Next one for the toy line: a hand-sensing flying UFO for indoors, for children of eight and up. No remote control. You switch it on and let go. It climbs when a palm is 100 to 300 mm below it and sinks when nothing is there. To stop it, a child catches it in the air and switches it off, so it needs something safe to grab. It has to stay level by itself, but drifting around the room is fine.

This is a cheap impulse buy, 200,000 a year. A contract factory makes it for us and its line staff change often, so I want no adjusting on the line and no way to put a plug in the wrong socket. For the box, keep it within 140 mm across and 125 mm high. Aim for 25 g in flight. It runs on one 3.7 V lithium cell, at about 3.7 W in hover, and should hover for 0.08 hours, which is just under five minutes. It recharges from an ordinary 5 V USB port in no more than 90 minutes, without being opened.

It will be dropped: assume a flat fall from 0.85 m onto a hard floor. Children will also swing it by whatever they caught it by, so allow 2 N sideways there. If something jams the blades, the cell must be cut off even if the software has hung. Children mustn't get at the cell without a tool, and the whole thing has to pass EN 71.

## Design

**What it must lift and survive**

1. **Loads.** The pieces add up to an estimated 28.7 g, so hover needs 0.0287 × 9.81 = 0.28 N. I design the blades for 0.45 N, a little above the estimated full thrust of 1.45 × 0.28 = 0.41 N. A fall from 0.85 m ends at √(2 × 9.81 × 0.85) = 4.1 m/s. Stopping 28.7 g in about a millisecond takes 117 N on average and roughly 200 N at the peak.

**Staying level without control**

2. **One propeller, and a body that spins.** Four propellers inside 140 mm could be 58 mm each at most, and would need four motors and a tilt sensor. Two contra-rotating ones need a second gear and a hollow shaft. With a single propeller, the reaction torque turns the whole body the other way, at an estimated 950 rpm. A wide rim then steadies it like a top. Everything electric turns with the body, so no slip ring is needed.

3. **Ring and vanes do three jobs.** Seven pitched vanes join the pod to a 127 mm ring. They brake the spin and add lift, and the ring guards the blade tips, 4.2 mm inside its inner edge. Ring, vanes and pod have walls of about 0.7 mm, for weight.

4. **A stem to catch.** At 950 rpm the ring's edge moves at 6.3 m/s, but a 4.1 mm stem on the axis moves at only 0.2 m/s. The stem is keyed to the cap, so fingers that hold it stop the body and bring the switch to rest. With 2 N at its top, 45.9 mm above the root of its ribs, the stress is 92 N mm / 3.7 mm³ = 25 MPa. That is too near the yield of PP, so the stem is PA6. Holding it doesn't stop the blades, so a spin sensor on the board does, through the controller. At 17 mm off the axis it feels 99.5² × 0.017 = 168 m/s² in hover, while a held toy swung with 2 N gives 2 / 0.0287 = 70; at 7 mm, hover too would give only 70. Below 90 the motor stops until switch-off, but only from 5 s after switch-on, so that the toy can still start in the hand.

**Lifting on 3.7 W**

5. **A large, slow propeller.** At 104.6 mm the ideal hover power is about 1.0 W. The real one is estimated at 2.8 mN m × 712 rad/s = 2.0 W at 6,800 rpm. A 60 mm propeller straight on the motor would need 2.0 × 104.6 / 60 = 3.5 W, from a 3 W motor.

6. **A reduction of 3.3 to 1.** The 8.5 × 20 mm coreless motor idles at 40,000 rpm (4,189 rad/s) on 3.7 V, which gives 3.7 / 4,189 = 0.88 mN m per ampere, and draws 4 A blocked. Driving the large propeller directly would take 2.8 / 0.88 = 3.2 A, more than the 2.5 A at which the cell's protection opens. Through 10 and 33 teeth at 88% it gives 0.96 mN m at 22,400 rpm, where its speed line still reaches 29,000. At 4 to 1 it would need 27,200 of 31,000 rpm, which leaves less for climbing.

7. **Motor beside the shaft.** The gears put the motor 6.45 mm off the axis. One glass-filled carrier holds both the motor and the upper bush, so one moulding sets the distance between them; the mesh tolerates 0.1 mm either way. The 1.46 mm shaft runs in two 1.5 mm bronze bushes, 14.6 mm from centre to centre.

8. **Landing load past the gears.** The thin ring stands only 0.6 mm lower than the propeller's hub, so I count the whole landing on the hub. The propeller's boss meets a washer, then the lower bush's flange, then the cup's ribbed floor. The gear's collar stays clear of the upper bush. Under the flange, 200 N / 11.3 mm² = 18 MPa. The boss's top is worse: 200 / 5.2 mm² = 38 MPa.

**Balance, sight and current**

9. **Cell opposite the motor.** The 100 mAh cell lies 6 mm to the other side of the axis, and the motor stands high to match it. The centre of gravity comes to an estimated 0.2 mm off the axis.

10. **Infrared, looking down.** The emitter sits in a black sleeve potted behind, and the 38 kHz receiver in a black hood, so that light cannot cross inside the pod. Both look through the propeller's disc.

11. **Current.** The small slide switch carries 0.3 A, so it works a transistor that cuts motor and logic. A blocked motor's 4 A trips the cell's own protection at 2.5 A without the controller. At part power it may draw less, so a separate watchdog opens the transistor if the controller hangs. Charging runs at 0.1 A.

12. **Leads.** The cell has a 3-way plug, and the emitter a 2-way of another series. A 2-way plug of the cell's series could lie loosely in the cell's socket, half a pitch off, so the motor has no plug: its leads come soldered to the board. The emitter's leads have slack for lifting the plug; the white one's is pushed out through a window of the cup, with nothing to thread.

13. **Air.** It enters at the cap's vents, passes cell and motor, and leaves through two windows at the back of the cup.

**Making 200,000 a year**

- Frame, cup and cap: moulded PP, light and tough. The frame's parting follows the vanes' edges, so it needs no slides.
- Stem, tip, propeller, gear, tray, hood and emitter sleeve: moulded PA6. The pinion is acetal.
- Carrier: moulded PA6-GF30.
- Shaft: 304 wire, cold headed and knurled. Washer: stamped 304.
- Cell pad: die-cut foam. Board: two-layer FR-4, reflowed, then the receiver and the motor's leads soldered in.
- Bought: motor, cell, bushes, electronics and seven 1.7 mm screws. 
- Friction alone holds bushes, pinion and emitter sleeve, so those fits have their own tolerance bands and ground mould steel.

**Putting it together**

1. Press the lower bush into the cup. Press the gear onto the shaft, against its collar, and drop the shaft in.
2. Add the washer and press the propeller home. The stops set 0.3 mm of end play, with nothing to adjust.
3. Press the upper bush into the carrier, and screw the carrier to the cup.
4. Press in the potted emitter, then lower the frame over the cup.
5. Snap the motor with its pinion into the carrier, and lay in the board that hangs on its leads. Plug in the emitter, add the tray with its cell, and plug that in.
6. Fit the cap, with stem and tip already on. Three screws clamp cap, board, frame and cup; undoing them gives access to the cell.

**Against the brief**

- Width 140 mm: met, 127. Height 125 mm: met, 109.4.
- 25 g: missed, at an estimated 28.7 g without leads and the board's unmodelled parts. The walls are already thin. A smaller cell or motor would cost flight time or lift: will the buyer accept the extra grams?
- 3.7 W and 0.08 h in hover: to be tested. The estimate is 3.7 V × 1 A = 3.7 W, and 1 A × 0.08 h = 80 mAh of the cell's 100.
- Recharge in 90 minutes from USB, unopened: an estimated 70; to be tested.
- Climb: thrust is an estimated 1.45 times the weight on a full cell and 1.29 half spent; to be tested.
- Palm at 100 to 300 mm: to be tested. The blades cover each sensor over 40% of the time, mostly at different moments, so both see clearly only briefly in each turn. Whether the 38 kHz bursts fit into that gap has to be worked out.
- Staying level: to be tested. Nothing controls tilt or drift.
- Safe to grab: to be tested. The stem moves slowly, and the spin sensor stops the motor when the body is held. In the first 5 s after switch-on it doesn't, and the blades then go on turning: a hazard that stays open until the guards below are on.
- Fall from 0.85 m: to be tested. The propeller's boss comes close to the yield of damp PA6, so its top and the washer must first be made wider.
- 2 N on the stem: not shown yet. The stem's 25 MPa is below the 40 or so at which damp PA6 yields, but leaves out the sharp corner at the ribs' root. That needs a radius; then stem and joint in the cap are to be tested.
- Jammed blades: to be tested. At full power 4 A stands against a 2.5 A trip. If the controller hangs at part power, the current may stay below that, so the watchdog opens the switch's transistor within a second and holds it open until switch-off. The board's resettable fuse stands behind both.
- Plugs that can't be swapped: not yet sure. The motor has none, and the cell's is too wide for the emitter's socket. But the emitter's, 3.5 mm wide, could lie loosely in the cell's 4.2 mm opening, so it needs a plug too wide to enter.
- No adjusting, and a cell behind screws: met.
- EN 71: missed, and to be tested once the blades are guarded. The ring guards the tips, but the blades are open from below, and from above between the vanes. Guards on both sides must keep fingers out, the lower one a separate piece fitted from below into a deeper ring; their gaps, weight, lost thrust and the sensors' view through them have to be worked out.
- Motor and cell temperatures: to be tested.
- Cheap: not costed. One motor and one board keep the count down.

The model that follows has no guards yet, and that holds up its release. Its board also lacks the controller, charger, transistors and fuse, and the firmware behind palm sensing and spin stop is not part of this design; all must be added before the tests. With the guards on, hover power, flight time, climb and landing load must be worked out again; the weight, which they will raise, is for the buyer to accept or not.

design.py (build123d, millimetres) builds the pieces and their assembly, and ends with product, the parts list, where each made piece names the folder of its shop programs. Its other words: bodies: what moves as one, the first standing still; joins: how the copies of a body hold; joints: a tree, each at 0 in the pose drawn; stops: copies that meet at the end of a range; couples: gears, screws, belts and cables; cables: drawn only; order: each copy with the way it comes from, and how far; show: about six seconds of the product at work; spins: how it spins; in_place: wound, tied or threaded where it sits; yearly: how many are made in a year; spec: the ratings, loads, sizes and flows of such a product; drives: what moves each axis; balances: it walks, flies, swims or balances; tolerances: datums, sizes and fits that matter, by piece. Part 1 of 2:

FILE: design.py
"""Hand-sensing flying UFO: one geared propeller under a vented pod; seven vanes and a guard ring spin the other way."""

import functools
import math

from build123d import *


# Heights above the floor
SEAM_Z = 41.6  # between hub band and cap
DECK_Z = 37.8  # underside of the board
CUP_Z = 13.4
CARRIER_Z = 28  # the motor stands high, to balance the cell in the spin
GEAR_Z = 24
PROPELLER_Z = 0.6

# Frame: guard ring, vanes and hub band in one shot
SKIN = 0.7  # wall of ring, vanes, cup and cap
DRAFT, RIB_DRAFT = 1, 0.6
ROOT_R = 0.3  # in the inside corners of mouldings
RING_D, RING_H, RING_CROWN_R = 127, 7.9, 3.1
LIP_W, LIP_H = 0.8, 1.1
RING_WALL_R = 62.4  # where the wall runs into the crown
RING_EDGE_Z = 6.2  # inner edge of the crown
POD_R, BAND_WALL, BAND_Z = 20.8, 0.7, 21.5
VANES, VANE_ANGLE = 7, -105
VANE_NET = [  # control points of the camber surface: root to foot, each row from leading to trailing edge
    [(16.5, 3, 35.5), (16.5, -0.5, 35.5), (16.5, -3.5, 31.5), (16.5, -5.5, 25.5)],
    [(21.5, 3.5, 35.5), (21.5, -1, 35.5), (20.5, -5, 31.5), (20, -7, 23)],
    [(31, 4, 34.5), (30.5, -1.5, 36), (28.5, -7, 30), (25.5, -10, 19)],
    [(43, 4, 30), (40.5, -2, 33), (36, -8, 28), (30, -13, 16)],
    [(51.5, 2.5, 23.5), (49, -2, 27.5), (44, -9, 23.5), (37.5, -15.5, 13.5)],
    [(55, 2, 18.5), (55, -1.5, 21), (52.5, -8.5, 18), (48.5, -17, 10.5)],
    [(56, 2.5, 14), (59, 0.5, 15), (58.5, -4.5, 14), (54, -11.5, 10)],
    [(56.8, 3, 5), (60.5, 1.5, 5), (60, -5.5, 5), (56.3, -13, 5)],
]
VANE_BLEND = 1.2  # into the band and into the ring
DIMPLE_VANES, DIMPLE_ANGLE, DIMPLE_D, DIMPLE_DEPTH = (0, 2, 5), -16, 3.2, 0.15  # round marks on the ring, behind three of the vanes
NOTCH_TOP, NOTCH_W, NOTCH_SLANT, NOTCH_R = 35.1, 5.9, 14, 1.2  # the skirt is cut away beside each leading edge
LUG_T, LUG_W, KEY_LUG_W, LUG_R, LUG_GAP = 1.2, 5, 7, 15.6, 0.6  # the wide lug clocks the cup
FIT = 0.1  # clearance on each side between mouldings

# Screws: 1.7 mm, thread-forming
SCREW_D, SCREW_PILOT, PILOT_MOUTH, SCREW_HOLE, BOSS_D = 1.7, 1.3, 1.4, 1.9, 3.6
SCREW_R, SCREW_ANGLE = 17.8, -63
CAP_SCREW_L, SHORT_SCREW_L = 10, 5
HEAD_D, HEAD_H = 3.2, 1.4

# Cap
CAP_WALL, DOME_H, DOME_SINK = SKIN, 18.6, 0.6  # half an ellipse whose middle lies just under the seam, for draft
CROWN_D, CROWN_H, CROWN_BLEND = 10, 19.3, 0.7
INNER_VENTS = (3, 8.8, 11.9, 77)  # count, from radius, to radius, degrees
OUTER_VENTS = (6, 15, 17.5, 38)
VENT_RIM, VENT_FOOT = 0.7, 8.5  # each vent's wall reaches this far inside the dome, and ends above the cell
WELL_D, WELL_FLOOR, FOOT_D = 4, 0.7, 4
CAP_LIP_H, CAP_LIP_SPAN = 1, 10
CAP_RIB_KNEE, CAP_RIB_END = (10, 12.6), (16, 7.5)  # radius and height of the ribs' lower edge

# Stem and its tip
FLANGE_D, FLANGE_H, STEP_D, STEP_H = 8.8, 1.2, 4.6, 2.6
STEM_D, RIB_T, FLUTES_H, NECK_H = 4.1, 1.3, 39.8, 41.4
SPIGOT_D, SPIGOT_L = 3.4, 4
TENON_D, TENON_FLATS, TENON_L = 4, 3.2, 3.2  # keys the stem to the cap
TIP_D, TIP_H, COLLAR_D, COLLAR_H = 5.6, 7.1, 7.4, 1.4

# Cup
CUP_H, CUP_BOSS_H = DECK_Z - 2 * FIT - CUP_Z, DECK_Z - LUG_T - CUP_Z  # the rim stays clear of the board, so that only the screws' bosses bear
CUP_R, CUP_FLOOR_R, CUP_BELLY_H = POD_R - BAND_WALL - 2 * FIT, 9.6, 21.4
TEETH, TOOTH_R, TOOTH_H, TOOTH_ANGLE = 18, 9.2, 1.9, -93  # the toothed rim under the floor
GAP_W, GAP_ROOT_W, GAP_H = 1.7, 0.7, 1.2
SHAFT_HOLE, TUBE_D = 2.2, 4.1  # the tube round the shaft
FLOOR_RIB_H, GUSSET_H = 9.5, 5  # from the tube to the posts, and from the posts to the wall
EMITTER_R, EMITTER_ANGLE, EMITTER_Z, EMITTER_SEAT_D, EMITTER_SEAT_H = 13.2, -133, 22.8, 4.8, 2.7
RECEIVER_R, RECEIVER_ANGLE = 14.2, -33
WINDOW_ANGLE, WINDOW_R, WINDOW_W, WINDOW_TOP, WINDOW_CORNER = -104, 16.8, 8.4, 29.8, 1.2  # the emitter's white lead loops out of it
OUTLET_ANGLES, OUTLET_R = (85, 122), 14.5  # air from the cap's vents passes the cell, then the motor, and leaves here
SIGHT_R, SIGHT_W, SIGHT_TOP = 11.2, 7, 25  # the opening through which the receiver looks down
POST_R, POST_ANGLE, POST_SINK, POST_CORE_D = 7.4, -90, 0.7, 2.1
GROOVE_H = CUP_BOSS_H - SHORT_SCREW_L - SKIN  # up to the floor of the screws' holes

# Gearing, 3.3 to 1, and its carrier
MODULE, PINION_TEETH, GEAR_TEETH, SHIFT = 0.3, 10, 33, 0.35
ADDENDUM, DEDENDUM, BACKLASH = 0.95, 1.35, 0.08  # the mesh runs with its centres 0.1 off either way
CENTRES = MODULE * (PINION_TEETH + GEAR_TEETH) / 2
GEAR_W, GEAR_WEB, GEAR_RIM_D, GEAR_HUB_D, GEAR_HUB_H = 2, 0.9, 7.2, 3.4, 2.4
PINION_BORE_L, PINION_FLOOR, PINION_PRESS = 3, 0.8, 0.04
MOTOR_D, MOTOR_L, MOTOR_SHAFT_D, MOTOR_SHAFT_L = 8.5, 20, 1, 4.6  # 8520 coreless motor
MOTOR_TAB_X, MOTOR_TAB_Y, MOTOR_TAB_H = 1.2, 2, 0.8
CARRIER_WALL, SLEEVE_H = 0.8, 7.5
MOTOR_PRESS = 0.08  # in glass-filled nylon, damp and a hot can take 0.05 of it at most
SLIT_W = 1  # opens the motor's seat beside the hook
HOOK_W, HOOK_BARB, HOOK_RAMP, HOOK_GAP = 2.9, 0.7, 1.6, 0.2
PINION_HOLE, EYE_D, ARM_W, ARM_RIB_T = 4.4, 5.2, 3.4, 0.6
BUSH_BORE, BUSH_D, BUSH_L, BUSH_FLANGE_D, BUSH_FLANGE_T = 1.5, 3, 2.5, 5, 0.5  # flanged sintered bush, bore H7
WASHER_D, WASHER_BORE, WASHER_T = 3.2, 1.6, 0.3
SHAFT_PLAY, END_PLAY = 0.04, 0.3
KNURL_D, GEAR_SEAT_D, SHAFT_COLLAR_D, SHAFT_COLLAR_T, SHAFT_CLEAR = 1.3, 1.6, 2.4, 0.4, 1.7
PRESS = 0.05  # how much smaller a moulded bore is than what is pressed in
CARRIER_PRESS = 0.03  # the same for the bush in the stiffer carrier

# Propeller
PROPELLER_ANGLE = -37
HUB_L, HUB_W, HUB_H, HUB_WALL = 12, 8, 5.5, 0.8
HUB_BOSS_D = 3.4
BLADE_T, BLADE_ROOT_T, BLADE_CAMBER = 0.6, 1.6, 0.07
BLADE_ROWS = [  # control rows: radius, leading edge y and z, trailing edge y and z
    (3.5, -2.5, 3.7, 2.2, 1.8),
    (6, -5.5, 5.3, 7.5, 0.8),
    (11, -9.5, 6.8, 8.5, 0.8),
    (19, -9.5, 7, 9.5, 0.8),
    (34, -7.5, 6.3, 8, 1.8),
    (46, -6.5, 5.4, 8, 2.1),
    (51.3, -6.5, 5.2, 4.5, 2.9),
    (52.3, -1.2, 4.6, 1.2, 4.1),
]

# Electrics
BOARD_R, BOARD_T, BOARD_FRONT, BOARD_FRONT_X, BOARD_GAP = 19.7, 0.8, 12.2, -2.8, (68, 120)
BOARD_SLOT_R = MOTOR_D / 2 + 0.6
CELL_L, CELL_W, CELL_T, GUARD_L = 26, 12, 6.5, 4.5
CELL_X, CELL_Y = -0.8, -6  # set against the weight of motor and receiver
PAD_L, PAD_W, PAD_T, PAD_R = 22, 9, 0.5, 1
TRAY_WALL, TRAY_GAP, TRAY_H, SHIELD_W = 0.6, 0.25, 2.2, 12
TRAY_ARM_L, TRAY_ARM_W, TRAY_ARM_TURN = 5.2, 3, -27
PEGS, PEG_D, LEG_D = ((11.4, -0.8), (-12.6, -9.8)), 1.2, 2
SWITCH_ANGLE, SWITCH_R, SWITCH_TRAVEL, SWITCH_NOTCH = 28, 16.9, 1.5, 3.8
USB_ANGLE, USB_R, USB_NOTCH, USB_EDGE = 135, 16.5, 8, 2.7  # USB Micro-B receptacle
PLUG_PITCH, PLUG_FACE, PLUG_WIRE_Z = 1.2, 2, 0.95  # Pico-EZmate
CELL_SOCKET = (-8.7, 4, 90)  # x, y, the way the wires leave; beside the cell
MOTOR_PADS = (9.3, 8.1)  # x of the pads for the motor's red and blue leads
SPIN_SENSOR_R, WATCHDOG_PLACE = 17, (-2, -6)  # the sensor lies far enough out to tell flight from a swing by hand
SH_PITCH, SH_W, SH_T, SH_H, SH_MATED_H = 1, 4, 2.9, 4.25, 6.3  # JST SH header, 2-way, top entry
SH_PLUG_W, SH_PLUG_T, SH_PLUG_L, SH_NOSE_T = 3, 2.8, 5, 2
SH_X, SH_KEY_X, SH_KEY = -0.45, -0.5, 0.3  # the body's middle on its pads, and the plug's ribs off that middle
SENSOR_SOCKET, LEAD_ARCH_R = (0.8, -16, 0), 2.4  # x, y, the way its solder tails point; beside the cell
LED_D, LED_FLANGE_D, LED_FLANGE_T, LED_LEAD_Y, LED_LEAD_H = 3, 3.8, 1, 1.27, 5.5
SHADE_L, SHADE_FLANGE_D, SHADE_FLANGE_T, SHADE_COLLAR_H, POTTING_T = 7.5, 5.7, 0.8, 3.8, 1.8
RECEIVER_L, RECEIVER_W, RECEIVER_T, LENS_D, LENS_X = 6.95, 5, 2.8, 4, 2.4  # TSOP38238; the lens lies LENS_X from its end
RECEIVER_LEAD_X, RECEIVER_LEAD_L, RECEIVER_LEAD_Z, RECEIVER_PITCH, RECEIVER_HOLE, RECEIVER_PAD_D = -6, 2, 1.4, 2.54, 0.9, 1.8
HOOD_WALL, SNOUT_L = 0.6, 2.5

# Heights that follow from these
BOARD_TOP = DECK_Z + BOARD_T
CELL_Z = SEAM_Z + PAD_T
STEM_Z = SEAM_Z + CROWN_H
RECEIVER_Z = DECK_Z - RECEIVER_T
POST_H, TUBE_H = CARRIER_Z - CUP_Z, GEAR_Z - CUP_Z
MOTOR_Z = CARRIER_Z + CARRIER_WALL
PINION_Z = MOTOR_Z - MOTOR_SHAFT_L - PINION_FLOOR
HOOK_Z = CARRIER_WALL + MOTOR_L + HOOK_GAP
BUSH_SEAT_L = BUSH_L - BUSH_FLANGE_T + FIT
WASHER_Z = CUP_Z - BUSH_FLANGE_T - END_PLAY - WASHER_T
SHAFT_D = BUSH_BORE - SHAFT_PLAY
SHAFT_Z = PROPELLER_Z + HUB_WALL  # the propeller's bore bottoms on the shaft
SHAFT_STEP = HUB_H - HUB_WALL + 0.3
SHAFT_L = CARRIER_Z + BUSH_L - SHAFT_Z

ON_FLOOR = (Align.CENTER, Align.CENTER, Align.MIN)
HANGING = (Align.CENTER, Align.CENTER, Align.MAX)
OUTWARD = (Align.MIN, Align.CENTER, Align.MIN)


def lean(height, angle=DRAFT):
    return height * math.tan(math.radians(angle))


def polar(radius, angle, z=0, across=0):
    """The place at a radius and an angle, with its x pointing outward."""
    return Rot(0, 0, angle) * Pos(radius, across, z)


def screw_places(z):
    return [polar(SCREW_R, SCREW_ANGLE + 120 * k, z) for k in range(3)]


def peg_places(z):
    return [Pos(x, y, z) for x, y in PEGS]


def post_places(z):
    return [polar(POST_R, POST_ANGLE + 120 * k, z) for k in range(3)]


def drafted(diameter, height):
    """A boss whose top lies at z = 0, and which widens toward its root below."""
    return Solid.make_cone(diameter / 2 + lean(height), diameter / 2, height).moved(Pos(0, 0, -height))


# Aerofoils


def blend(points, t):
    """The cubic B-spline with these control points, at t from 0 to 1."""
    spans = len(points) - 3
    knots = [0] * 3 + [k / spans for k in range(spans + 1)] + [1] * 3
    span = min(max(int(t * spans), 0), spans - 1)
    near = [Vector(p) for p in points[span : span + 4]]
    for level in (1, 2, 3):
        for j in range(3, level - 1, -1):
            share = (t - knots[span + j]) / (knots[span + j + 4 - level] - knots[span + j])
            near[j] = near[j - 1] * (1 - share) + near[j] * share
    return near[3]


def camber_line(net, v):
    """Points of the section at v along the span, each with its way along the chord, along the span, and up."""
    here, ahead = ([blend(column, t) for column in zip(*net)] for t in (v, v + 0.001))
    line = []
    for u in (k / 8 for k in range(9)):
        point = blend(here, u)
        chord, span = (blend(here, u + 0.001) - point).normalized(), (blend(ahead, u) - point).normalized()
        up = chord.cross(span).normalized()
        if v in (0, 1):  # both ends are flat
            square = (here[1] - here[0]).cross(here[3] - here[0]).normalized()
            up = (up - square * up.dot(square)).normalized()
        line.append((point, chord, span, up if up.Z > -0.001 else -up))
    return line


def aerofoil(net, thickness, stations):
    """A thin cambered blade with rounded edges, lofted through sections along its span."""
    sections = []
    for v in stations:
        line, half = camber_line(net, v), thickness(v) / 2
        top, bottom = ([point + up * (side * half) for point, _, _, up in line] for side in (1, -1))
        nose, tail = line[0][0] - line[0][1] * half, line[-1][0] + line[-1][1] * half
        steps = list(range(len(line)))
        sections.append(Wire([
            Edge.make_spline(top, parameters=steps),
            Edge.make_three_point_arc(top[-1], tail, bottom[-1]),
            Edge.make_spline(bottom[::-1], parameters=steps),
            Edge.make_three_point_arc(bottom[0], nose, top[0]),
        ]))
    return Solid.make_loft(sections)


def shadow(net, thickness, stations, beyond=0):
    """The room under a blade, up to its parting line, which leaves each edge where that is widest in plan."""
    rows = []
    for v in stations:
        line, half = camber_line(net, v), thickness(v) / 2
        lifts = []
        for (_, chord, span, up), way in ((line[0], -1), (line[-1], 1)):
            out = span.cross(Vector(0, 0, 1)).normalized()
            lifts.append(0.7 * half * math.copysign(1, way * out.dot(chord)) * out.dot(up))
        row = [point + up * (lifts[0] + (lifts[1] - lifts[0]) * k / 8) for k, (point, _, _, up) in enumerate(line)]
        land = half + 0.5
        rows.append([row[0] - line[0][1] * land, *row, row[-1] + line[-1][1] * land])
    if beyond:
        rows.append([point + Vector(beyond, 0, 0) for point in rows[-1]])
    steps = lambda row: [0, *(k + (row[1] - row[0]).length / (row[2] - row[1]).length for k in range(9))]
    curves = [Wire([Edge.make_spline(row, parameters=[*steps(row), steps(row)[-1] + (row[-1] - row[-2]).length / (row[-2] - row[-3]).length])]) for row in rows]
    return Solid.extrude(Shell.make_loft(curves).face(), (0, 0, -SEAM_Z))


VANE_STATIONS = [k / 25 for k in range(26)]
BLADE_STATIONS = [k / 25 for k in range(26)]


def off_band(point):
    """How far a point lies outside the hub band."""
    return math.hypot(point.X, point.Y) - band_radius(point.Z), Vector(point.X, point.Y).normalized()


def off_ring(point):
    """The same for the crown of the guard ring."""
    out = point - Vector(point.X, point.Y).normalized() * (RING_WALL_R - RING_CROWN_R) - Vector(0, 0, RING_H - RING_CROWN_R)
    return out.length - RING_CROWN_R, out.normalized()


def vane_blend(off, inside, outside):
    """A hollow blend where the vane's upper face meets band or ring, between two places along its span; it runs out at both edges."""
    sections, sink = [], SKIN / 10
    for k in range(9):
        low, high = inside, outside
        for _ in range(14):
            middle = (low + high) / 2
            point, _, _, up = camber_line(VANE_NET, middle)[k]
            corner = point + up * (SKIN / 2)
            distance, out = off(corner)
            low, high = (middle, high) if distance < 0 else (low, middle)
        on_vane, on_base = (out - up * out.dot(up)).normalized(), (up - out * up.dot(out)).normalized()
        reach = VANE_BLEND * (1 - 0.9 * (k / 4 - 1) ** 4)
        shoulder, toe = corner + on_vane * reach - up * sink, corner + on_base * reach
        toe -= out * (off(toe)[0] + sink)
        knee, heel = (corner - (on_vane + on_base) * depth for depth in (sink, 0.25))
        sections.append(Wire([Edge.make_bezier(shoulder, knee, toe), Edge.make_line(toe, heel), Edge.make_line(heel, shoulder)]))
    return Solid.make_loft(sections)


@functools.cache
def vane():
    return aerofoil(VANE_NET, lambda v: SKIN, VANE_STATIONS) + [vane_blend(off_band, 0, 0.3), vane_blend(off_ring, 1, 0.8)]


@functools.cache
def vane_shadow():
    return shadow(VANE_NET, lambda v: SKIN, VANE_STATIONS)


def blade_net():
    net = []
    for x, y0, z0, y1, z1 in BLADE_ROWS:
        lead, trail = Vector(x, y0, z0), Vector(x, y1, z1)
        arch = Vector(0, 0, BLADE_CAMBER * (y1 - y0) * 4 / 3)
        net.append([lead, (lead * 2 + trail) / 3 + arch, (lead + trail * 2) / 3 + arch * 0.8, trail])
    return net


def blade_thickness(v):
    return BLADE_T + (BLADE_ROOT_T - BLADE_T) * max(1 - v / 0.4, 0) ** 3


@functools.cache
def blade():
    return aerofoil(blade_net(), blade_thickness, BLADE_STATIONS)


# Frame


def vane_places():
    return [Rot(0, 0, VANE_ANGLE + 360 / VANES * k) for k in range(VANES)]


def band_radius(z):
    return POD_R + lean(SEAM_Z - z)


def ring_section():
    """The guard ring before it is hollowed."""
    inner_r, shoulder_z, foot_r = RING_WALL_R - 2 * RING_CROWN_R, RING_H - RING_CROWN_R, RING_D / 2 - LIP_W
    with BuildSketch(Plane.XZ) as section:
        with BuildLine():
            Polyline((inner_r, shoulder_z), (inner_r, 0), (RING_D / 2, 0), (RING_D / 2, LIP_H), (foot_r, LIP_H), (RING_WALL_R, shoulder_z))
            ThreePointArc((RING_WALL_R, shoulder_z), (RING_WALL_R - RING_CROWN_R, RING_H), (inner_r, shoulder_z))
        make_face()
        fillet(section.vertices().filter_by(lambda v: abs(v.X - RING_D / 2) < 0.01 and v.Y > 0), LIP_W / 2)
    return section.sketch


def frame_room(top=SEAM_Z):
    """The room under the ring and inside the hub band."""
    centre_r, shoulder_z, radius = RING_WALL_R - RING_CROWN_R, RING_H - RING_CROWN_R, RING_CROWN_R - SKIN
    edge_r = centre_r - math.sqrt(radius**2 - (RING_EDGE_Z - shoulder_z) ** 2)
    waist_z = DECK_Z - LUG_T
    waist_r = POD_R - BAND_WALL - lean(SEAM_Z - waist_z)
    bore = [(waist_r + lean(waist_z - RING_EDGE_Z), RING_EDGE_Z), (waist_r, waist_z)] + [(POD_R - BAND_WALL, top)] * (top > waist_z)
    with BuildSketch(Plane.XZ) as section:
        with BuildLine():
            Polyline((edge_r, RING_EDGE_Z), *bore, (0, top), (0, 0), (RING_D / 2 - LIP_W - SKIN, 0), (centre_r + radius, shoulder_z))
            ThreePointArc((centre_r + radius, shoulder_z), (centre_r, shoulder_z + radius), (edge_r, RING_EDGE_Z))
        make_face()
    return section.sketch


def skirt_notch():
    with BuildPart() as notch:
        with BuildSketch(Plane.YZ.offset(POD_R - 5)) as outline:
            low, mouth = BAND_Z - 1, NOTCH_W + lean(NOTCH_TOP - BAND_Z, NOTCH_SLANT)
            Polygon((2, low), (mouth + 1, low), (mouth + 1, BAND_Z - 0.1), (mouth, BAND_Z + 0.1), (NOTCH_W, NOTCH_TOP), (2, NOTCH_TOP), align=None)
            fillet(outline.vertices().filter_by(lambda v: v.Y > BAND_Z and v.X > 2), NOTCH_R)
        extrude(amount=6)
    return notch.part


def ring_dimples():
    crown_r, shoulder_z = RING_WALL_R - RING_CROWN_R, RING_H - RING_CROWN_R
    with BuildPart() as dimples:
        with Locations(*(vane_places()[k] * polar(crown_r, DIMPLE_ANGLE, RING_H - SKIN) for k in DIMPLE_VANES)):
            Cylinder(DIMPLE_D / 2, 2 * SKIN, align=ON_FLOOR)
        with Locations((0, 0, shoulder_z)):
            Torus(crown_r, RING_CROWN_R - DIMPLE_DEPTH, mode=Mode.SUBTRACT)
    return dimples.part


def lug_places():
    return zip(screw_places(0), (KEY_LUG_W, LUG_W, LUG_W))


def lugs():
    with BuildPart() as three:
        for place, width in lug_places():
            with Locations(place * Pos(LUG_R - SCREW_R, 0, DECK_Z - LUG_T)):
                Box(POD_R - BAND_WALL / 2 - LUG_R, width, LUG_T, align=OUTWARD)
        fillet(three.edges().filter_by(Axis.Z).filter_by(lambda e: math.hypot(e.center().X, e.center().Y) < SCREW_R), 1.5)
        with Locations(*screw_places(DECK_Z)):
            Hole(SCREW_HOLE / 2)
    return three.part


def band_windows():
    """Notches in the top of the band for the switch and the charging socket."""
    with BuildPart() as windows:
        for angle, width in ((SWITCH_ANGLE, SWITCH_NOTCH), (USB_ANGLE, USB_NOTCH)):
            with Locations(polar(SCREW_R, angle, BOARD_TOP - FIT)):
                Box(5, width, SEAM_Z - BOARD_TOP + 1, align=OUTWARD)
    return windows.part


def make_frame():
    with BuildPart() as frame:
        revolve(ring_section(), Axis.Z)
        add(ring_dimples(), mode=Mode.SUBTRACT)
        with Locations((0, 0, BAND_Z)):
            Cone(band_radius(BAND_Z), POD_R, SEAM_Z - BAND_Z, align=ON_FLOOR)
        with Locations(*vane_places()):
            add(skirt_notch(), mode=Mode.SUBTRACT)
            add(vane_shadow(), mode=Mode.SUBTRACT)
            add(vane())
        revolve(frame_room(), Axis.Z, mode=Mode.SUBTRACT)
        add(lugs())
        add(band_windows(), mode=Mode.SUBTRACT)
    return frame.part


# Cap


def dome(inset=0):
    """The cap's outer body, or what lies that far inside it."""
    across, high = POD_R - inset, DOME_H - inset
    start = math.asin(DOME_SINK / high)
    turns = [start + (math.pi / 2 - start) * k / 6 for k in range(7)]
    points = [(across * math.cos(turn), high * math.sin(turn) - DOME_SINK) for turn in turns]
    with BuildPart() as body:
        with BuildSketch(Plane.XZ.rotated((0, 0, SCREW_ANGLE + 16))):
            with BuildLine():
                Spline(points, tangents=((-math.tan(start), 1), (-1, 0)))
                Polyline(points[-1], (0, 0), points[0])
            make_face()
        revolve(axis=Axis.Z)
    return body.part


def vents(count, inner_r, outer_r, span, wall=0):
    """A row of curved slots, spaced evenly between the screws, or with a wall the rims round them."""
    with BuildSketch() as one:
        with BuildLine():
            inner, outer = (CenterArc((0, 0), r, -span / 2, span) for r in (inner_r, outer_r))
            Line(inner @ 0, outer @ 0)
            Line(inner @ 1, outer @ 1)
        make_face()
        fillet(one.vertices(), 0.5)
        if wall:
            offset(amount=wall)
    with BuildSketch(Plane.XY.offset(DOME_H)) as row:
        with PolarLocations(0, count, SCREW_ANGLE + 180 / count):
            add(one.sketch)
    return row.sketch


def vent_rims():
    with BuildPart() as rims:
        for row in (INNER_VENTS, OUTER_VENTS):
            extrude(vents(*row, wall=CAP_WALL), amount=VENT_FOOT - DOME_H)
        add(dome(CAP_WALL + VENT_RIM), mode=Mode.SUBTRACT)
    return rims.part


def well(wall=0):
    """A screw's well, or with a wall the boss round it."""
    floor, radius = (0 if wall else WELL_FLOOR), WELL_D / 2 + wall
    return Solid.make_cone(radius, radius + lean(DOME_H), DOME_H).moved(Pos(0, 0, floor))


def tenon(gap=0):
    """The stem's foot, with two flats, hanging from z = 0; with a gap, the socket round it."""
    with BuildPart() as foot:
        Cylinder(TENON_D / 2 + gap, TENON_L, align=HANGING)
        Box(2 * TENON_D, TENON_FLATS + 2 * gap, TENON_L, align=HANGING, mode=Mode.INTERSECT)
    return foot.part


def make_cap():
    socket_r, socket_z = (TENON_D + FIT) / 2 + CAP_WALL, CROWN_H - TENON_L - CAP_WALL
    lip_r, root_r, (rib_r, rib_z) = POD_R - BAND_WALL - FIT, socket_r - CAP_WALL / 2, CAP_RIB_END
    with BuildPart() as within:
        add(dome(CAP_WALL / 2))
        with Locations((0, 0, CROWN_H - CAP_WALL / 2)):
            add(drafted(CROWN_D - CAP_WALL, 3))
    with BuildPart() as inside:  # screw bosses, and ribs that lead the stem's load to them
        with BuildSketch(*(Plane(polar(root_r, SCREW_ANGLE + 120 * k, rib_z)) for k in range(3))):
            Rectangle(rib_r - root_r, CAP_WALL, align=(Align.MIN, Align.CENTER))
        extrude(amount=CROWN_H - rib_z, taper=-RIB_DRAFT)
        with BuildSketch(Plane.XZ):
            Polygon((0, 0), (rib_r + 1, 0), (rib_r + 1, rib_z), CAP_RIB_END, CAP_RIB_KNEE, (root_r, socket_z + 0.3), (0, socket_z + 0.3), align=None)
        revolve(axis=Axis.Z, mode=Mode.SUBTRACT)
        with Locations(*screw_places(0)):
            add(well(CAP_WALL))
        add(within.part, mode=Mode.INTERSECT)
    with BuildPart() as room:
        add(dome(CAP_WALL))
        with Locations((0, 0, CROWN_H - CAP_WALL)):
            add(drafted(CROWN_D - 2 * CAP_WALL, 3))
        add(vent_rims(), mode=Mode.SUBTRACT)
    with BuildPart() as lip:
        with BuildSketch(Plane.XZ):
            Polygon((lip_r - CAP_WALL, -CAP_LIP_H), (lip_r - 0.3, -CAP_LIP_H), (lip_r, 0.3 - CAP_LIP_H), (lip_r, 0), (lip_r + 0.3, 0),
                    (lip_r - 0.6, 6), (lip_r - CAP_WALL - lean(7), 6), align=None)
        revolve(axis=Axis.Z, revolution_arc=CAP_LIP_SPAN)
    with BuildPart() as cap:
        add(dome())
        with Locations((0, 0, CROWN_H)):
            add(drafted(CROWN_D, 3))
        fillet(cap.edges(Select.NEW).sort_by(SortBy.LENGTH)[-1], CROWN_BLEND)
        fillet(cap.edges().group_by(Axis.Z)[-1], 0.4)
        add(room.part, mode=Mode.SUBTRACT)
        for row in (INNER_VENTS, OUTER_VENTS):
            extrude(vents(*row), amount=-DOME_H, mode=Mode.SUBTRACT)
        add(inside.part)
        with PolarLocations(0, 3, SCREW_ANGLE + 60 - CAP_LIP_SPAN / 2):
            add(lip.part)
        with Locations(screw_places(0)[1]):  # this foot clamps the board; the cell tray's eyes do so at the other two screws
            Cone(FOOT_D / 2 - 0.1, FOOT_D / 2, SEAM_Z - BOARD_TOP, align=HANGING)
        with Locations(*screw_places(0)):
            add(well(), mode=Mode.SUBTRACT)
            Cylinder(SCREW_HOLE / 2, 2 * DOME_H, mode=Mode.SUBTRACT)
        with Locations((0, 0, socket_z)):
            Cone(socket_r, socket_r + lean(TENON_L), TENON_L + CAP_WALL / 2, align=ON_FLOOR)
            Cylinder(SCREW_HOLE / 2, CAP_WALL, align=ON_FLOOR, mode=Mode.SUBTRACT)
        with Locations((0, 0, CROWN_H)):
            add(tenon(FIT / 2), mode=Mode.SUBTRACT)
        chamfer(cap.faces().sort_by(Axis.Z)[-1].inner_wires()[0].edges(), 0.3)
        with Locations(polar(lip_r, SWITCH_ANGLE)):  # a tab drops into the switch's notch and clocks the cap
            Box(BAND_WALL - FIT, SWITCH_NOTCH - 2 * FIT, CAP_LIP_H, align=(Align.MIN, Align.CENTER, Align.MAX))
    return cap.part


# Stem


def make_stem():
    """Four ribs on a flange. It is keyed and screwed to the cap, so that catching it stops the body and brings the switch to rest."""
    top = NECK_H + SPIGOT_L
    with BuildPart() as stem:
        with BuildSketch(Plane.XZ) as outline:
            Polygon((0, 0), (FLANGE_D / 2 - 1, 0), (FLANGE_D / 2, 0.1), (FLANGE_D / 2, FLANGE_H), (STEP_D / 2, FLANGE_H + 0.1), (STEP_D / 2, STEP_H), (STEM_D / 2, STEP_H),
                    (STEM_D / 2, NECK_H), (SPIGOT_D / 2, NECK_H), (SPIGOT_D / 2, top - 0.3), (SPIGOT_D / 2 - 0.3, top), (0, top), align=None)
            fillet(outline.vertices().group_by(Axis.X)[-1], 0.3)
        revolve(axis=Axis.Z)
        with BuildSketch(Plane.XY.offset(STEP_H)):
            with GridLocations(RIB_T + STEM_D, RIB_T + STEM_D, 2, 2):
                RectangleRounded(STEM_D, STEM_D, 0.3)
        extrude(amount=FLUTES_H - STEP_H, mode=Mode.SUBTRACT)
        add(tenon())
        chamfer(stem.edges().group_by(Axis.Z)[0], 0.2)
        with Locations((0, 0, -TENON_L)):
            Cylinder(SCREW_PILOT / 2, SHORT_SCREW_L + 1, align=ON_FLOOR, mode=Mode.SUBTRACT)
    return stem.part


def make_tip():
    with BuildPart() as tip:
        with BuildSketch(Plane.XZ) as outline:
            Polygon((0, 0), (COLLAR_D / 2, 0), (COLLAR_D / 2, COLLAR_H), (TIP_D / 2 + lean(3), COLLAR_H), (TIP_D / 2, TIP_H - TIP_D / 2), (0, TIP_H - TIP_D / 2), align=None)
            fillet(outline.vertices().group_by(Axis.X)[-1], 0.6)
        revolve(axis=Axis.Z)
        with Locations((0, 0, TIP_H - TIP_D / 2)):
            Sphere(TIP_D / 2, arc_size1=0, align=ON_FLOOR)
            Sphere(SPIGOT_D / 2 + FIT, mode=Mode.SUBTRACT)
        Cylinder(SPIGOT_D / 2 + FIT, TIP_H - TIP_D / 2, align=ON_FLOOR, mode=Mode.SUBTRACT)
    return tip.part


# Cup


def bowl(inset=0):
    """The cup's outer body, or what lies that far inside it."""
    belly_r = CUP_R - lean(CUP_H - CUP_BELLY_H, 1)
    step = belly_r - CUP_FLOOR_R
    radius = (step**2 + CUP_BELLY_H**2) / (2 * step)
    floor_r = belly_r - radius + math.sqrt((radius - inset) ** 2 - (CUP_BELLY_H - inset) ** 2)
    with BuildPart() as body:
        with BuildSketch(Plane.XZ):
            with BuildLine():
                Polyline((belly_r - inset, CUP_BELLY_H), (CUP_R - inset, CUP_H), (0, CUP_H), (0, inset), (floor_r, inset))
                TangentArc((belly_r - inset, CUP_BELLY_H), (floor_r, inset), tangent=(0, -1))
            make_face()
        revolve(axis=Axis.Z)
    return body.part


def cup_windows():
    """Openings in the sloping wall, each drawn straight down."""
    rows = [(WINDOW_ANGLE, WINDOW_R, WINDOW_W, WINDOW_TOP), (RECEIVER_ANGLE, SIGHT_R, SIGHT_W, SIGHT_TOP),
            *((angle, OUTLET_R, WINDOW_W, WINDOW_TOP) for angle in OUTLET_ANGLES)]
    with BuildPart() as windows:
        for angle, radius, width, top in rows:
            with BuildSketch(Plane(polar(radius, angle, top - CUP_Z))):
                RectangleRounded(CUP_R - radius + 2 * WINDOW_CORNER, width, WINDOW_CORNER, align=(Align.MIN, Align.CENTER))
            extrude(amount=CUP_Z - top, taper=-DRAFT)
    return windows.part


def screw_bosses(top, inset=0):
    """Three columns along the cup's wall, or the grooves that core them out from outside."""
    width = BOSS_D - 2 * inset
    with BuildPart() as three:
        for place in screw_places(top):
            with BuildSketch(Plane(place * Pos(-width / 2, 0))):
                SlotOverall(3 * BOSS_D, width, align=(Align.MIN, Align.CENTER))
            extrude(amount=-top, taper=-DRAFT)
    return three.part


def post_cores(wall=0):
    """The carrier's posts are hollow from below, up to the floor of their screws' holes."""
    radius, height = POST_CORE_D / 2 + wall, POST_H - SHORT_SCREW_L - SKIN + wall
    with BuildPart() as three:
        with Locations(*post_places(0)):
            Cone(radius, radius - lean(height, RIB_DRAFT), height, align=ON_FLOOR)
    return three.part


def make_cup():
    seat_h, seat_r = EMITTER_Z - CUP_Z, (EMITTER_SEAT_D - PRESS) / 2
    emitter = polar(EMITTER_R, EMITTER_ANGLE, seat_h)
    posts = post_places(POST_H)
    with BuildPart() as room:  # what is inside the cup
        add(bowl(SKIN))
        fillet(room.edges().group_by(Axis.Z)[0], ROOT_R)
        with Locations(emitter):
            add(drafted(EMITTER_SEAT_D + 2 * SKIN, seat_h), mode=Mode.SUBTRACT)
        with Locations((0, 0, TUBE_H)):  # at rest the gear lies on this tube
            add(drafted(TUBE_D, TUBE_H), mode=Mode.SUBTRACT)
        for height, side in ((FLOOR_RIB_H, Align.MAX), (GUSSET_H, Align.MIN)):  # ribs lead a landing's knock from the tube to the posts and the wall
            with BuildSketch(*(Plane(place) for place in post_places(height))):
                Rectangle(POST_R, SKIN, align=(side, Align.CENTER))
            extrude(amount=-height, taper=-RIB_DRAFT, mode=Mode.SUBTRACT)
        add(screw_bosses(CUP_BOSS_H), mode=Mode.SUBTRACT)
        with Locations(*posts):
            add(drafted(BOSS_D, POST_H), mode=Mode.SUBTRACT)
    with BuildPart() as rim:
        Cylinder(TOOTH_R, TOOTH_H, align=HANGING)
        Hole(TOOTH_R - SKIN)
        with BuildSketch(*(Plane.YZ.rotated((0, 0, TOOTH_ANGLE + 360 / TEETH * (k + 0.5))) for k in range(TEETH))):
            Polygon((-GAP_W / 2, -TOOTH_H), (GAP_W / 2, -TOOTH_H), (GAP_ROOT_W / 2, GAP_H - TOOTH_H), (-GAP_ROOT_W / 2, GAP_H - TOOTH_H), align=None)
        extrude(amount=TOOTH_R + 1, mode=Mode.SUBTRACT)
    with BuildPart() as cup:
        add(bowl())
        chamfer(cup.edges().group_by(Axis.Z)[-1], 0.3)
        add(rim.part)
        add(room.part, mode=Mode.SUBTRACT)
        add(cup_windows(), mode=Mode.SUBTRACT)
        add(screw_bosses(GROOVE_H, SKIN), mode=Mode.SUBTRACT)
        for place, width in lug_places():  # only the wide lug is a close fit
            with Locations(place * Pos(0, 0, CUP_BOSS_H)):
                Box(6, width + 2 * (FIT if width == KEY_LUG_W else LUG_GAP), LUG_T, align=ON_FLOOR, mode=Mode.SUBTRACT)
        with Locations(*screw_places(CUP_BOSS_H), *posts):
            Cone(PILOT_MOUTH / 2 - lean(SHORT_SCREW_L, RIB_DRAFT), PILOT_MOUTH / 2, SHORT_SCREW_L, align=HANGING, mode=Mode.SUBTRACT)
        add(post_cores(), mode=Mode.SUBTRACT)
        with Locations(emitter):  # the seat has the shade's taper, and the hole widens below it
            Cone(seat_r - lean(EMITTER_SEAT_H, RIB_DRAFT), seat_r, EMITTER_SEAT_H, align=HANGING, mode=Mode.SUBTRACT)
            with Locations((0, 0, -EMITTER_SEAT_H)):
                add(drafted(EMITTER_SEAT_D, seat_h - EMITTER_SEAT_H), mode=Mode.SUBTRACT)
        Cone(SHAFT_HOLE / 2 - lean(BUSH_L), SHAFT_HOLE / 2 + lean(TUBE_H - BUSH_L), TUBE_H, align=ON_FLOOR, mode=Mode.SUBTRACT)
        add(bush_seat(PRESS), mode=Mode.SUBTRACT)
    return cup.part


# Drive


def bush_seat(tight):
    """A bush goes in from below, up to its flange."""
    radius = (BUSH_D - tight) / 2
    with BuildPart() as seat:
        Cylinder(radius, BUSH_SEAT_L, align=ON_FLOOR)
        Cone(radius + 0.15, radius, 0.3, align=ON_FLOOR)
    return seat.part


def behind_motor(width, front, back, height):
    """A drafted column between two distances from the motor's axis, as they are at its top."""
    spread = lean(height, RIB_DRAFT)
    with BuildPart() as column:
        with BuildSketch(Plane(Pos(0, CENTRES + front - spread))):
            Rectangle(width, back - front + 2 * spread, align=(Align.CENTER, Align.MIN))
        extrude(amount=height, taper=RIB_DRAFT)
    return column.part


def hook_window():
    """The room under the hook's barb, open through the seat's floor."""
    return behind_motor(HOOK_W + 0.1, PINION_HOLE / 4, MOTOR_D / 2, HOOK_Z)


def hook():
    barb_y, top = MOTOR_D / 2 - HOOK_BARB, HOOK_Z + HOOK_RAMP
    with BuildPart() as arm:
        add(behind_motor(HOOK_W, barb_y, MOTOR_D / 2 + CARRIER_WALL, top))
        with BuildSketch(Plane.YZ):
            with Locations((CENTRES + barb_y - 0.1, top)):
                Polygon((0, 0), (0, -HOOK_RAMP), (HOOK_BARB + 0.2, 0), align=None)
        extrude(amount=HOOK_W, both=True, mode=Mode.SUBTRACT)
    return arm.part


def seat_slit():
    """Through wall and floor along one side of the hook, so that the seat springs round the motor's can."""
    with BuildPart() as slit:
        with BuildSketch(Plane(Pos(HOOK_W / 2, CENTRES + PINION_HOLE / 4))):
            Rectangle(SLIT_W, MOTOR_D, align=Align.MIN)
        extrude(amount=SLEEVE_H, taper=-RIB_DRAFT)
    return slit.part


def make_carrier():
    """Upper bush and slit motor seat side by side, on three eyes; a hook snaps over the motor's end."""
    seat_r, boss_h = (MOTOR_D - MOTOR_PRESS) / 2, BUSH_SEAT_L + CARRIER_WALL
    front, right, left = (place.position for place in post_places(0))
    with BuildPart() as carrier:
        with BuildSketch():
            with Locations((0, right.Y)):
                Rectangle(right.X - left.X, EYE_D)
            Rectangle(ARM_W, POST_R, align=(Align.CENTER, Align.MAX))
        extrude(amount=CARRIER_WALL)
        Box(ARM_RIB_T, -front.Y - HEAD_D / 2 - 0.4, boss_h - 1, align=(Align.CENTER, Align.MAX, Align.MIN))
        with Locations((0, 0, boss_h)):
            add(drafted(BUSH_D + 2 * CARRIER_WALL, boss_h))
        with Locations((0, CENTRES, SLEEVE_H)):
            add(drafted(2 * (seat_r + CARRIER_WALL), SLEEVE_H))
        add(behind_motor(HOOK_W + 2 * CARRIER_WALL, seat_r - HOOK_BARB, seat_r + CARRIER_WALL + 0.25, SLEEVE_H))
        with Locations(*post_places(-POST_SINK)):
            Cylinder(EYE_D / 2, POST_SINK + CARRIER_WALL, align=ON_FLOOR)
            Cylinder(BOSS_D / 2 + FIT, POST_SINK, align=ON_FLOOR, mode=Mode.SUBTRACT)
            Hole(SCREW_HOLE / 2)
        with Locations((0, CENTRES, CARRIER_WALL)):
            Cylinder(seat_r, SLEEVE_H, align=ON_FLOOR, mode=Mode.SUBTRACT)
            Hole(PINION_HOLE / 2)
        with Locations((0, CENTRES, SLEEVE_H)):
            Cone(seat_r, seat_r + 0.2, 0.6, align=HANGING, mode=Mode.SUBTRACT)
        add(hook())
        add(hook_window(), mode=Mode.SUBTRACT)
        add(seat_slit(), mode=Mode.SUBTRACT)
        Hole(SHAFT_HOLE / 2)
        add(bush_seat(CARRIER_PRESS), mode=Mode.SUBTRACT)
    return carrier.part


def involute_outline(teeth, shift, thinning=0):
    """Spur teeth of 20 degrees, the first one on +x."""
    pressure = math.radians(20)
    pitch_r = MODULE * teeth / 2
    base_r, tip_r, root_r = pitch_r * math.cos(pressure), pitch_r + MODULE * (ADDENDUM + shift), pitch_r - MODULE * (DEDENDUM - shift)
    involute = lambda angle: math.tan(angle) - angle
    half = (MODULE * (math.pi / 2 + 2 * shift * math.tan(pressure)) - thinning) / (2 * pitch_r) + involute(pressure)
    start_r = max(base_r, root_r)

    def flank(radius, tooth, side):
        angle = 2 * math.pi * tooth / teeth + side * (half - involute(math.acos(min(base_r / radius, 1))))
        return radius * math.cos(angle), radius * math.sin(angle)

    with BuildSketch() as outline:
        with BuildLine():
            for tooth in range(teeth):
                for side in (-1, 1):
                    ThreePointArc(*(flank(r, tooth, side) for r in (start_r, (start_r + tip_r) / 2, tip_r)))
                    if start_r > root_r:
                        Line(flank(root_r, tooth, side), flank(start_r, tooth, side))
                RadiusArc(flank(tip_r, tooth, -1), flank(tip_r, tooth, 1), -tip_r)
                RadiusArc(flank(root_r, tooth, 1), flank(root_r, tooth + 1, -1), -root_r)
        make_face()
    return outline.sketch


def press_bore(diameter, length, tight=PRESS):
    """A moulded bore for a pressed shaft, standing on z = 0, with its lead-in at the top."""
    radius = (diameter - tight) / 2
    with BuildPart() as bore:
        Cylinder(radius, length, align=ON_FLOOR)
        with Locations((0, 0, length)):
            Cone(radius, radius + 0.15, 0.3, align=HANGING)
    return bore.part


def make_gear():
    with BuildPart() as gear:
        extrude(involute_outline(GEAR_TEETH, -SHIFT, BACKLASH), amount=GEAR_W)
        with Locations((0, 0, GEAR_WEB)):
            Cylinder(GEAR_RIM_D / 2, GEAR_W, align=ON_FLOOR, mode=Mode.SUBTRACT)
        Cylinder(GEAR_HUB_D / 2, GEAR_HUB_H, align=ON_FLOOR)
        fillet(gear.edges().filter_by(GeomType.CIRCLE).filter_by_position(Axis.Z, GEAR_WEB - 0.01, GEAR_WEB + 0.01), ROOT_R)
        add(press_bore(GEAR_SEAT_D, GEAR_HUB_H), mode=Mode.SUBTRACT)
    return gear.part


def make_pinion():
    """Its blind bore bottoms on the motor's shaft."""
    with BuildPart() as pinion:
        extrude(involute_outline(PINION_TEETH, SHIFT), amount=PINION_FLOOR + PINION_BORE_L)
        with Locations((0, 0, PINION_FLOOR)):
            add(press_bore(MOTOR_SHAFT_D, PINION_BORE_L, PINION_PRESS), mode=Mode.SUBTRACT)
    return pinion.part


def shaft_profile():
    """Radius and height: the propeller's knurl, thin enough to pass the bush; the lower journal; the gear's knurl and collar; the upper journal."""
    end_r, journal_r, seat_r, collar_r = KNURL_D / 2, SHAFT_D / 2, GEAR_SEAT_D / 2, SHAFT_COLLAR_D / 2
    seat_z = GEAR_Z - SHAFT_Z
    collar_z = seat_z + GEAR_HUB_H
    return [(0, 0), (end_r - 0.15, 0), (end_r, 0.3), (end_r, SHAFT_STEP), (journal_r, SHAFT_STEP + 0.2), (journal_r, seat_z - 0.2), (seat_r, seat_z),
            (seat_r, collar_z), (collar_r, collar_z), (collar_r, collar_z + SHAFT_COLLAR_T), (journal_r, collar_z + SHAFT_COLLAR_T),
            (journal_r, SHAFT_L - 0.3), (journal_r - 0.15, SHAFT_L), (0, SHAFT_L)]


def make_shaft():
    """Gear and propeller are both pressed home, against the collar and against the end, and so set the end play."""
    with BuildPart() as shaft:
        with BuildSketch(Plane.XZ):
            Polygon(*shaft_profile(), align=None)
        revolve(axis=Axis.Z)
    return shaft.part


def make_bush():
    with BuildPart() as bush:
        Cylinder(BUSH_D / 2, BUSH_L - BUSH_FLANGE_T, align=ON_FLOOR)
        chamfer(bush.edges().group_by(Axis.Z)[-1], 0.15)
        Cylinder(BUSH_FLANGE_D / 2, BUSH_FLANGE_T, align=HANGING)
        Hole(BUSH_BORE / 2)
    return bush.part


def make_washer():
    """It takes thrust and landing knocks between the propeller's boss and the lower bush's flange."""
    with BuildPart() as washer:
        Cylinder(WASHER_D / 2, WASHER_T, align=ON_FLOOR)
        Hole(WASHER_BORE / 2)
    return washer.part


def propeller_hub():
    with BuildPart() as hub:
        with BuildSketch():
            SlotOverall(HUB_L, HUB_W, rotation=90)
        extrude(amount=HUB_H, taper=DRAFT)
        fillet(hub.edges().group_by(Axis.Z)[-1], 0.25)
    return hub.part


def hub_room():
    """The hub is cored from above, round its boss and a rib."""
    with BuildPart() as room:
        with BuildSketch(Plane.XY.offset(HUB_WALL)):
            SlotOverall(HUB_L - 2.25 * HUB_WALL, HUB_W - 2.25 * HUB_WALL, rotation=90)
            Circle(HUB_BOSS_D / 2, mode=Mode.SUBTRACT)
            Rectangle(HUB_WALL, HUB_L, mode=Mode.SUBTRACT)
        extrude(amount=HUB_H, taper=-DRAFT)
    return room.part


def make_propeller():
    with BuildPart() as propeller:
        add(propeller_hub())
        with PolarLocations(0, 2):
            add(blade())
        add(hub_room(), mode=Mode.SUBTRACT)
        boss_h = WASHER_Z - PROPELLER_Z - HUB_H
        with Locations((0, 0, HUB_H)):  # the boss rises to the thrust washer
            Cone(HUB_BOSS_D / 2 - 0.05, HUB_BOSS_D / 2 - 0.05 - lean(boss_h), boss_h, align=ON_FLOOR)
            Cone(SHAFT_CLEAR / 2 - 0.05, SHAFT_CLEAR / 2, boss_h, align=ON_FLOOR, mode=Mode.SUBTRACT)
        with Locations((0, 0, HUB_WALL)):
            add(press_bore(KNURL_D, HUB_H - HUB_WALL), mode=Mode.SUBTRACT)
    return propeller.part


# Electrics


def board_outline():
    """A disc that is open at the back for the motor and at the front for the emitter's leads."""
    right, left = (polar(BOARD_R + 0.5, angle).position for angle in BOARD_GAP)
    with BuildSketch() as outline:
        Circle(BOARD_R)
        Polygon((-BOARD_SLOT_R, CENTRES), (BOARD_SLOT_R, CENTRES), (BOARD_SLOT_R, CENTRES + 5), (right.X, right.Y), (0, 30), (left.X, left.Y),
                (-BOARD_SLOT_R, CENTRES + 5), align=None, mode=Mode.SUBTRACT)
        with Locations((0, CENTRES)):
            Circle(BOARD_SLOT_R, mode=Mode.SUBTRACT)
        with Locations((BOARD_FRONT_X, -BOARD_FRONT)):
            RectangleRounded(30, 15, 1.5, align=Align.MAX, mode=Mode.SUBTRACT)
        with Locations(polar(USB_R + USB_EDGE, USB_ANGLE)):
            Rectangle(2, 12, align=(Align.MIN, Align.CENTER), mode=Mode.SUBTRACT)
        fillet(outline.vertices().sort_by(Axis.Y)[0], 1)
    return outline.sketch


def receiver_leads():
    """OUT, GND and VS: from left to right as seen on the lens, leads down."""
    return [Pos(RECEIVER_LEAD_X, k * RECEIVER_PITCH) for k in (-1, 0, 1)]


def make_board():
    with BuildPart() as board:
        extrude(board_outline(), amount=BOARD_T)
        with Locations(*screw_places(0)):
            Hole(SCREW_HOLE / 2)
        with Locations(*peg_places(0)):
            Hole(PEG_D / 2 + FIT)
        with Locations(*(polar(RECEIVER_R, RECEIVER_ANGLE) * lead for lead in receiver_leads())):
            Hole(RECEIVER_HOLE / 2)
    return board.part

def make_tray():
    """A pocket for the cell over the board's parts, on two pegged legs and two of the cap's screws; its back wall shields the cell from the motor."""
    length, width, stand = CELL_L + 2 * TRAY_GAP, CELL_W + 2 * TRAY_GAP, SEAM_Z - BOARD_TOP
    eyes = screw_places(0)[::2]
    with BuildPart() as tray:
        with BuildSketch(Plane.XY.offset(-TRAY_WALL)):
            with Locations((CELL_X, CELL_Y)):
                RectangleRounded(length + 2 * TRAY_WALL, width + 2 * TRAY_WALL, ROOT_R + TRAY_WALL)
        extrude(amount=TRAY_WALL + TRAY_H)
        with BuildSketch():
            with Locations((CELL_X, CELL_Y)):
                RectangleRounded(length, width, ROOT_R)
        extrude(amount=TRAY_H, mode=Mode.SUBTRACT)
        fillet(tray.faces().filter_by(Plane.XY).sort_by(Axis.Z)[1].edges(), TRAY_GAP)
        chamfer(tray.faces().sort_by(Axis.Z)[-1].inner_wires()[0].edges(), TRAY_GAP)
        with BuildSketch(Plane(Pos(0, CELL_Y + (width + TRAY_WALL) / 2, PAD_T + CELL_T))):
            Rectangle(SHIELD_W, TRAY_WALL)
        extrude(amount=-PAD_T - CELL_T, taper=-RIB_DRAFT)
        with BuildSketch():
            with Locations(*(eye * Rot(0, 0, TRAY_ARM_TURN) for eye in eyes)):
                Rectangle(TRAY_ARM_L, TRAY_ARM_W, align=(Align.MAX, Align.CENTER))
        extrude(amount=-2 * TRAY_WALL)
        with Locations(*eyes):
            Cone(FOOT_D / 2 - 0.1, FOOT_D / 2, stand, align=HANGING)
            Hole(SCREW_HOLE / 2)
        with Locations(*peg_places(-stand)):
            Cone(LEG_D / 2, LEG_D / 2 + lean(stand), stand - TRAY_WALL, align=ON_FLOOR)
            Cylinder(PEG_D / 2, BOARD_T, align=HANGING)
        chamfer(tray.edges().group_by(Axis.Z)[0], 0.2)
    return tray.part


def make_pad():
    """Foam tape between tray and cell, under the cell's middle."""
    with BuildPart() as pad:
        with BuildSketch():
            RectangleRounded(PAD_L, PAD_W, PAD_R)
        extrude(amount=PAD_T)
    return pad.part


def shade_room(height):
    """The room for the emitter's flange and its potting, from the flange's seat upward."""
    radius = LED_FLANGE_D / 2 + 1.5 * FIT
    return Solid.make_cone(radius, radius + lean(height), height)


def make_shade():
    """A black sleeve that leads the emitter's light out through the cup's wall; its collar is potted shut."""
    with BuildPart() as shade:
        Cone(EMITTER_SEAT_D / 2 - lean(SHADE_L, RIB_DRAFT), EMITTER_SEAT_D / 2, SHADE_L, align=HANGING)
        Cone(SHADE_FLANGE_D / 2, SHADE_FLANGE_D / 2 - lean(SHADE_COLLAR_H), SHADE_COLLAR_H, align=ON_FLOOR)
        with Locations((0, 0, SHADE_FLANGE_T)):
            Cone(LED_D / 2 + FIT - lean(SHADE_L, RIB_DRAFT), LED_D / 2 + 1.5 * FIT, SHADE_L + SHADE_FLANGE_T, align=HANGING, mode=Mode.SUBTRACT)
            add(shade_room(SHADE_COLLAR_H), mode=Mode.SUBTRACT)
    return shade.part


def hood_pocket(wall=0):
    """The outline round the receiver's body and the pads of its leads."""
    gap = 1.5 * FIT + wall
    with BuildSketch() as outline:
        with Locations((LENS_X + gap, 0)):
            Rectangle(LENS_X - RECEIVER_LEAD_X + gap, RECEIVER_W + 2 * gap, align=(Align.MAX, Align.CENTER))
        with Locations((RECEIVER_LEAD_X - RECEIVER_PAD_D / 2 - wall, 0)):
            Rectangle(RECEIVER_PAD_D / 2 + RECEIVER_LEAD_L + 2 * wall, 2 * RECEIVER_PITCH + RECEIVER_PAD_D + 2 * wall, align=(Align.MIN, Align.CENTER))
        fillet(outline.vertices(), ROOT_R)
    return outline.sketch


def make_hood():
    """Black, and shut above by the board's copper, it lets the receiver see only downward."""
    bore_r = LENS_D / 2 + 1.5 * FIT
    with BuildPart() as hood:
        with BuildSketch(Plane.XY.offset(RECEIVER_T)):
            add(hood_pocket(HOOD_WALL))
        extrude(amount=-RECEIVER_T - FIT - HOOD_WALL, taper=RIB_DRAFT)
        with BuildSketch(Plane.XY.offset(RECEIVER_T)):
            add(hood_pocket())
        extrude(amount=-RECEIVER_T - FIT, taper=RIB_DRAFT, mode=Mode.SUBTRACT)
        with Locations((0, 0, -FIT - HOOD_WALL)):
            Cone(bore_r + HOOD_WALL, bore_r + HOOD_WALL + lean(SNOUT_L), SNOUT_L, align=HANGING)
        Hole(bore_r)
    return hood.part


# Bought parts


def make_screw(length):
    with BuildPart() as screw:
        Cylinder(HEAD_D / 2, HEAD_H, align=ON_FLOOR)
        fillet(screw.edges().group_by(Axis.Z)[-1], 0.55)
        Cylinder(SCREW_D / 2, length - 1.4, align=HANGING)
        with Locations((0, 0, -length)):
            Cone(0.15, SCREW_D / 2, 1.4, align=ON_FLOOR)
        with BuildSketch(Plane.XY.offset(HEAD_H)):
            Rectangle(1.7, 0.4)
            Rectangle(0.4, 1.7)
        extrude(amount=-0.8, mode=Mode.SUBTRACT)
    return screw.part


def make_motor():
    with BuildPart() as motor:
        Cylinder(MOTOR_D / 2, MOTOR_L, align=ON_FLOOR)
        chamfer(motor.edges().filter_by(GeomType.CIRCLE), 0.3)
        Cylinder(1.3, 0.6, align=HANGING)
        with Locations((0, 0, -0.6)):
            Cylinder(MOTOR_SHAFT_D / 2 + 0.02, MOTOR_L - 1, align=ON_FLOOR, mode=Mode.SUBTRACT)
        with Locations(*((side * MOTOR_TAB_X, MOTOR_TAB_Y, MOTOR_L) for side in (-1, 1))):
            Box(0.8, 0.4, MOTOR_TAB_H, align=ON_FLOOR)
    return motor.part


def make_rotor():
    with BuildPart() as rotor:
        with Locations((0, 0, -MOTOR_SHAFT_L)):
            Cylinder(MOTOR_SHAFT_D / 2, MOTOR_SHAFT_L + MOTOR_L - 1.7, align=ON_FLOOR)
        chamfer(rotor.edges().group_by(Axis.Z)[0], 0.1)
    return rotor.part


def make_cell():
    with BuildPart() as cell:
        with Locations((GUARD_L / 2, 0)):
            Box(CELL_L - GUARD_L, CELL_W, CELL_T, align=ON_FLOOR)
        fillet(cell.edges().filter_by(Axis.X), 1.2)
        chamfer(cell.faces().sort_by(Axis.X)[-1].edges(), 0.4)
    return cell.part


def make_cell_guard():
    """The cell's protection board and thermistor, taped over its tabs."""
    with BuildPart() as guard:
        with Locations((-CELL_L / 2, 0, 0.2)):
            Box(GUARD_L, CELL_W - 0.4, CELL_T - 0.4, align=OUTWARD)
        fillet(guard.edges().filter_by(Axis.X), 1.2)
    return guard.part


def make_emitter():
    with BuildPart() as emitter:
        Cylinder(LED_D / 2, 4.2, align=HANGING)
        fillet(emitter.edges().group_by(Axis.Z)[0], 1.4)
        Cylinder(LED_FLANGE_D / 2, LED_FLANGE_T, align=ON_FLOOR)
        with Locations((0, -LED_LEAD_Y), (0, LED_LEAD_Y)):
            Box(0.5, 0.5, LED_LEAD_H, align=ON_FLOOR)
    return emitter.part


def make_potting():
    """Black resin over the emitter's back, so that no light reaches the inside of the pod."""
    with BuildPart() as potting:
        add(shade_room(LED_FLANGE_T + POTTING_T))
        add(make_emitter(), mode=Mode.SUBTRACT)
    return potting.part


def make_receiver():
    """It lies lens down under the board, and its leads are bent up through it."""
    with BuildPart() as receiver:
        Sphere(LENS_D / 2, arc_size2=0, align=HANGING)
        with Locations((LENS_X - RECEIVER_L, 0)):
            Box(RECEIVER_L, RECEIVER_W, RECEIVER_T, align=OUTWARD)
        with Locations(*(lead * Pos(-0.2, 0, RECEIVER_LEAD_Z - 0.2) for lead in receiver_leads())):
            Box(RECEIVER_LEAD_L, 0.5, 0.4, align=OUTWARD)
            Box(0.4, 0.5, RECEIVER_T - RECEIVER_LEAD_Z + BOARD_T + 1, align=OUTWARD)
    return receiver.part


def make_switch():
    with BuildPart() as switch:
        with Locations((-1, 0)):
            Box(2.6, 6.7, 1.4, align=OUTWARD)
        with Locations((0, 0, 0.2)):
            Box(1.1, 3.1 + SWITCH_TRAVEL, 1, align=OUTWARD, mode=Mode.SUBTRACT)
            Box(1.6, 1.4 + SWITCH_TRAVEL, 1, align=OUTWARD, mode=Mode.SUBTRACT)
        with Locations(*((-2.1, y) for y in (-2.25, 0.75, 2.25))):
            Box(1.1, 0.4, 0.15, align=OUTWARD)
    return switch.part


def make_slider():
    with BuildPart() as slider:
        with Locations((0.05, 0, 0.25)):
            Box(1, 3.1, 0.9, align=OUTWARD)
            Box(4.6, 1.3, 0.9, align=OUTWARD)
    return slider.part


def make_usb():
    """USB Micro-B: the mouth is 6.9 x 1.85."""
    with BuildPart() as usb:
        with BuildSketch(Plane.YZ.offset(-1.6)):
            Polygon((-2.9, 0), (2.9, 0), (3.75, 0.9), (3.75, 2.45), (-3.75, 2.45), (-3.75, 0.9), align=None)
        extrude(amount=5)
        with BuildSketch(Plane.YZ.offset(-0.1)):
            Polygon((-2.7, 0.3), (2.7, 0.3), (3.45, 1.05), (3.45, 2.15), (-3.45, 2.15), (-3.45, 1.05), align=None)
        extrude(amount=3.5, mode=Mode.SUBTRACT)
        with Locations((-0.1, 0, 1.25)):
            Box(2.7, 5, 0.6, align=OUTWARD)
    return usb.part


def make_chip(length, width, height):
    with BuildPart() as chip:
        Box(length, width, height, align=ON_FLOOR)
    return chip.part


def plug_width(ways):
    return (ways + 0.5) * PLUG_PITCH
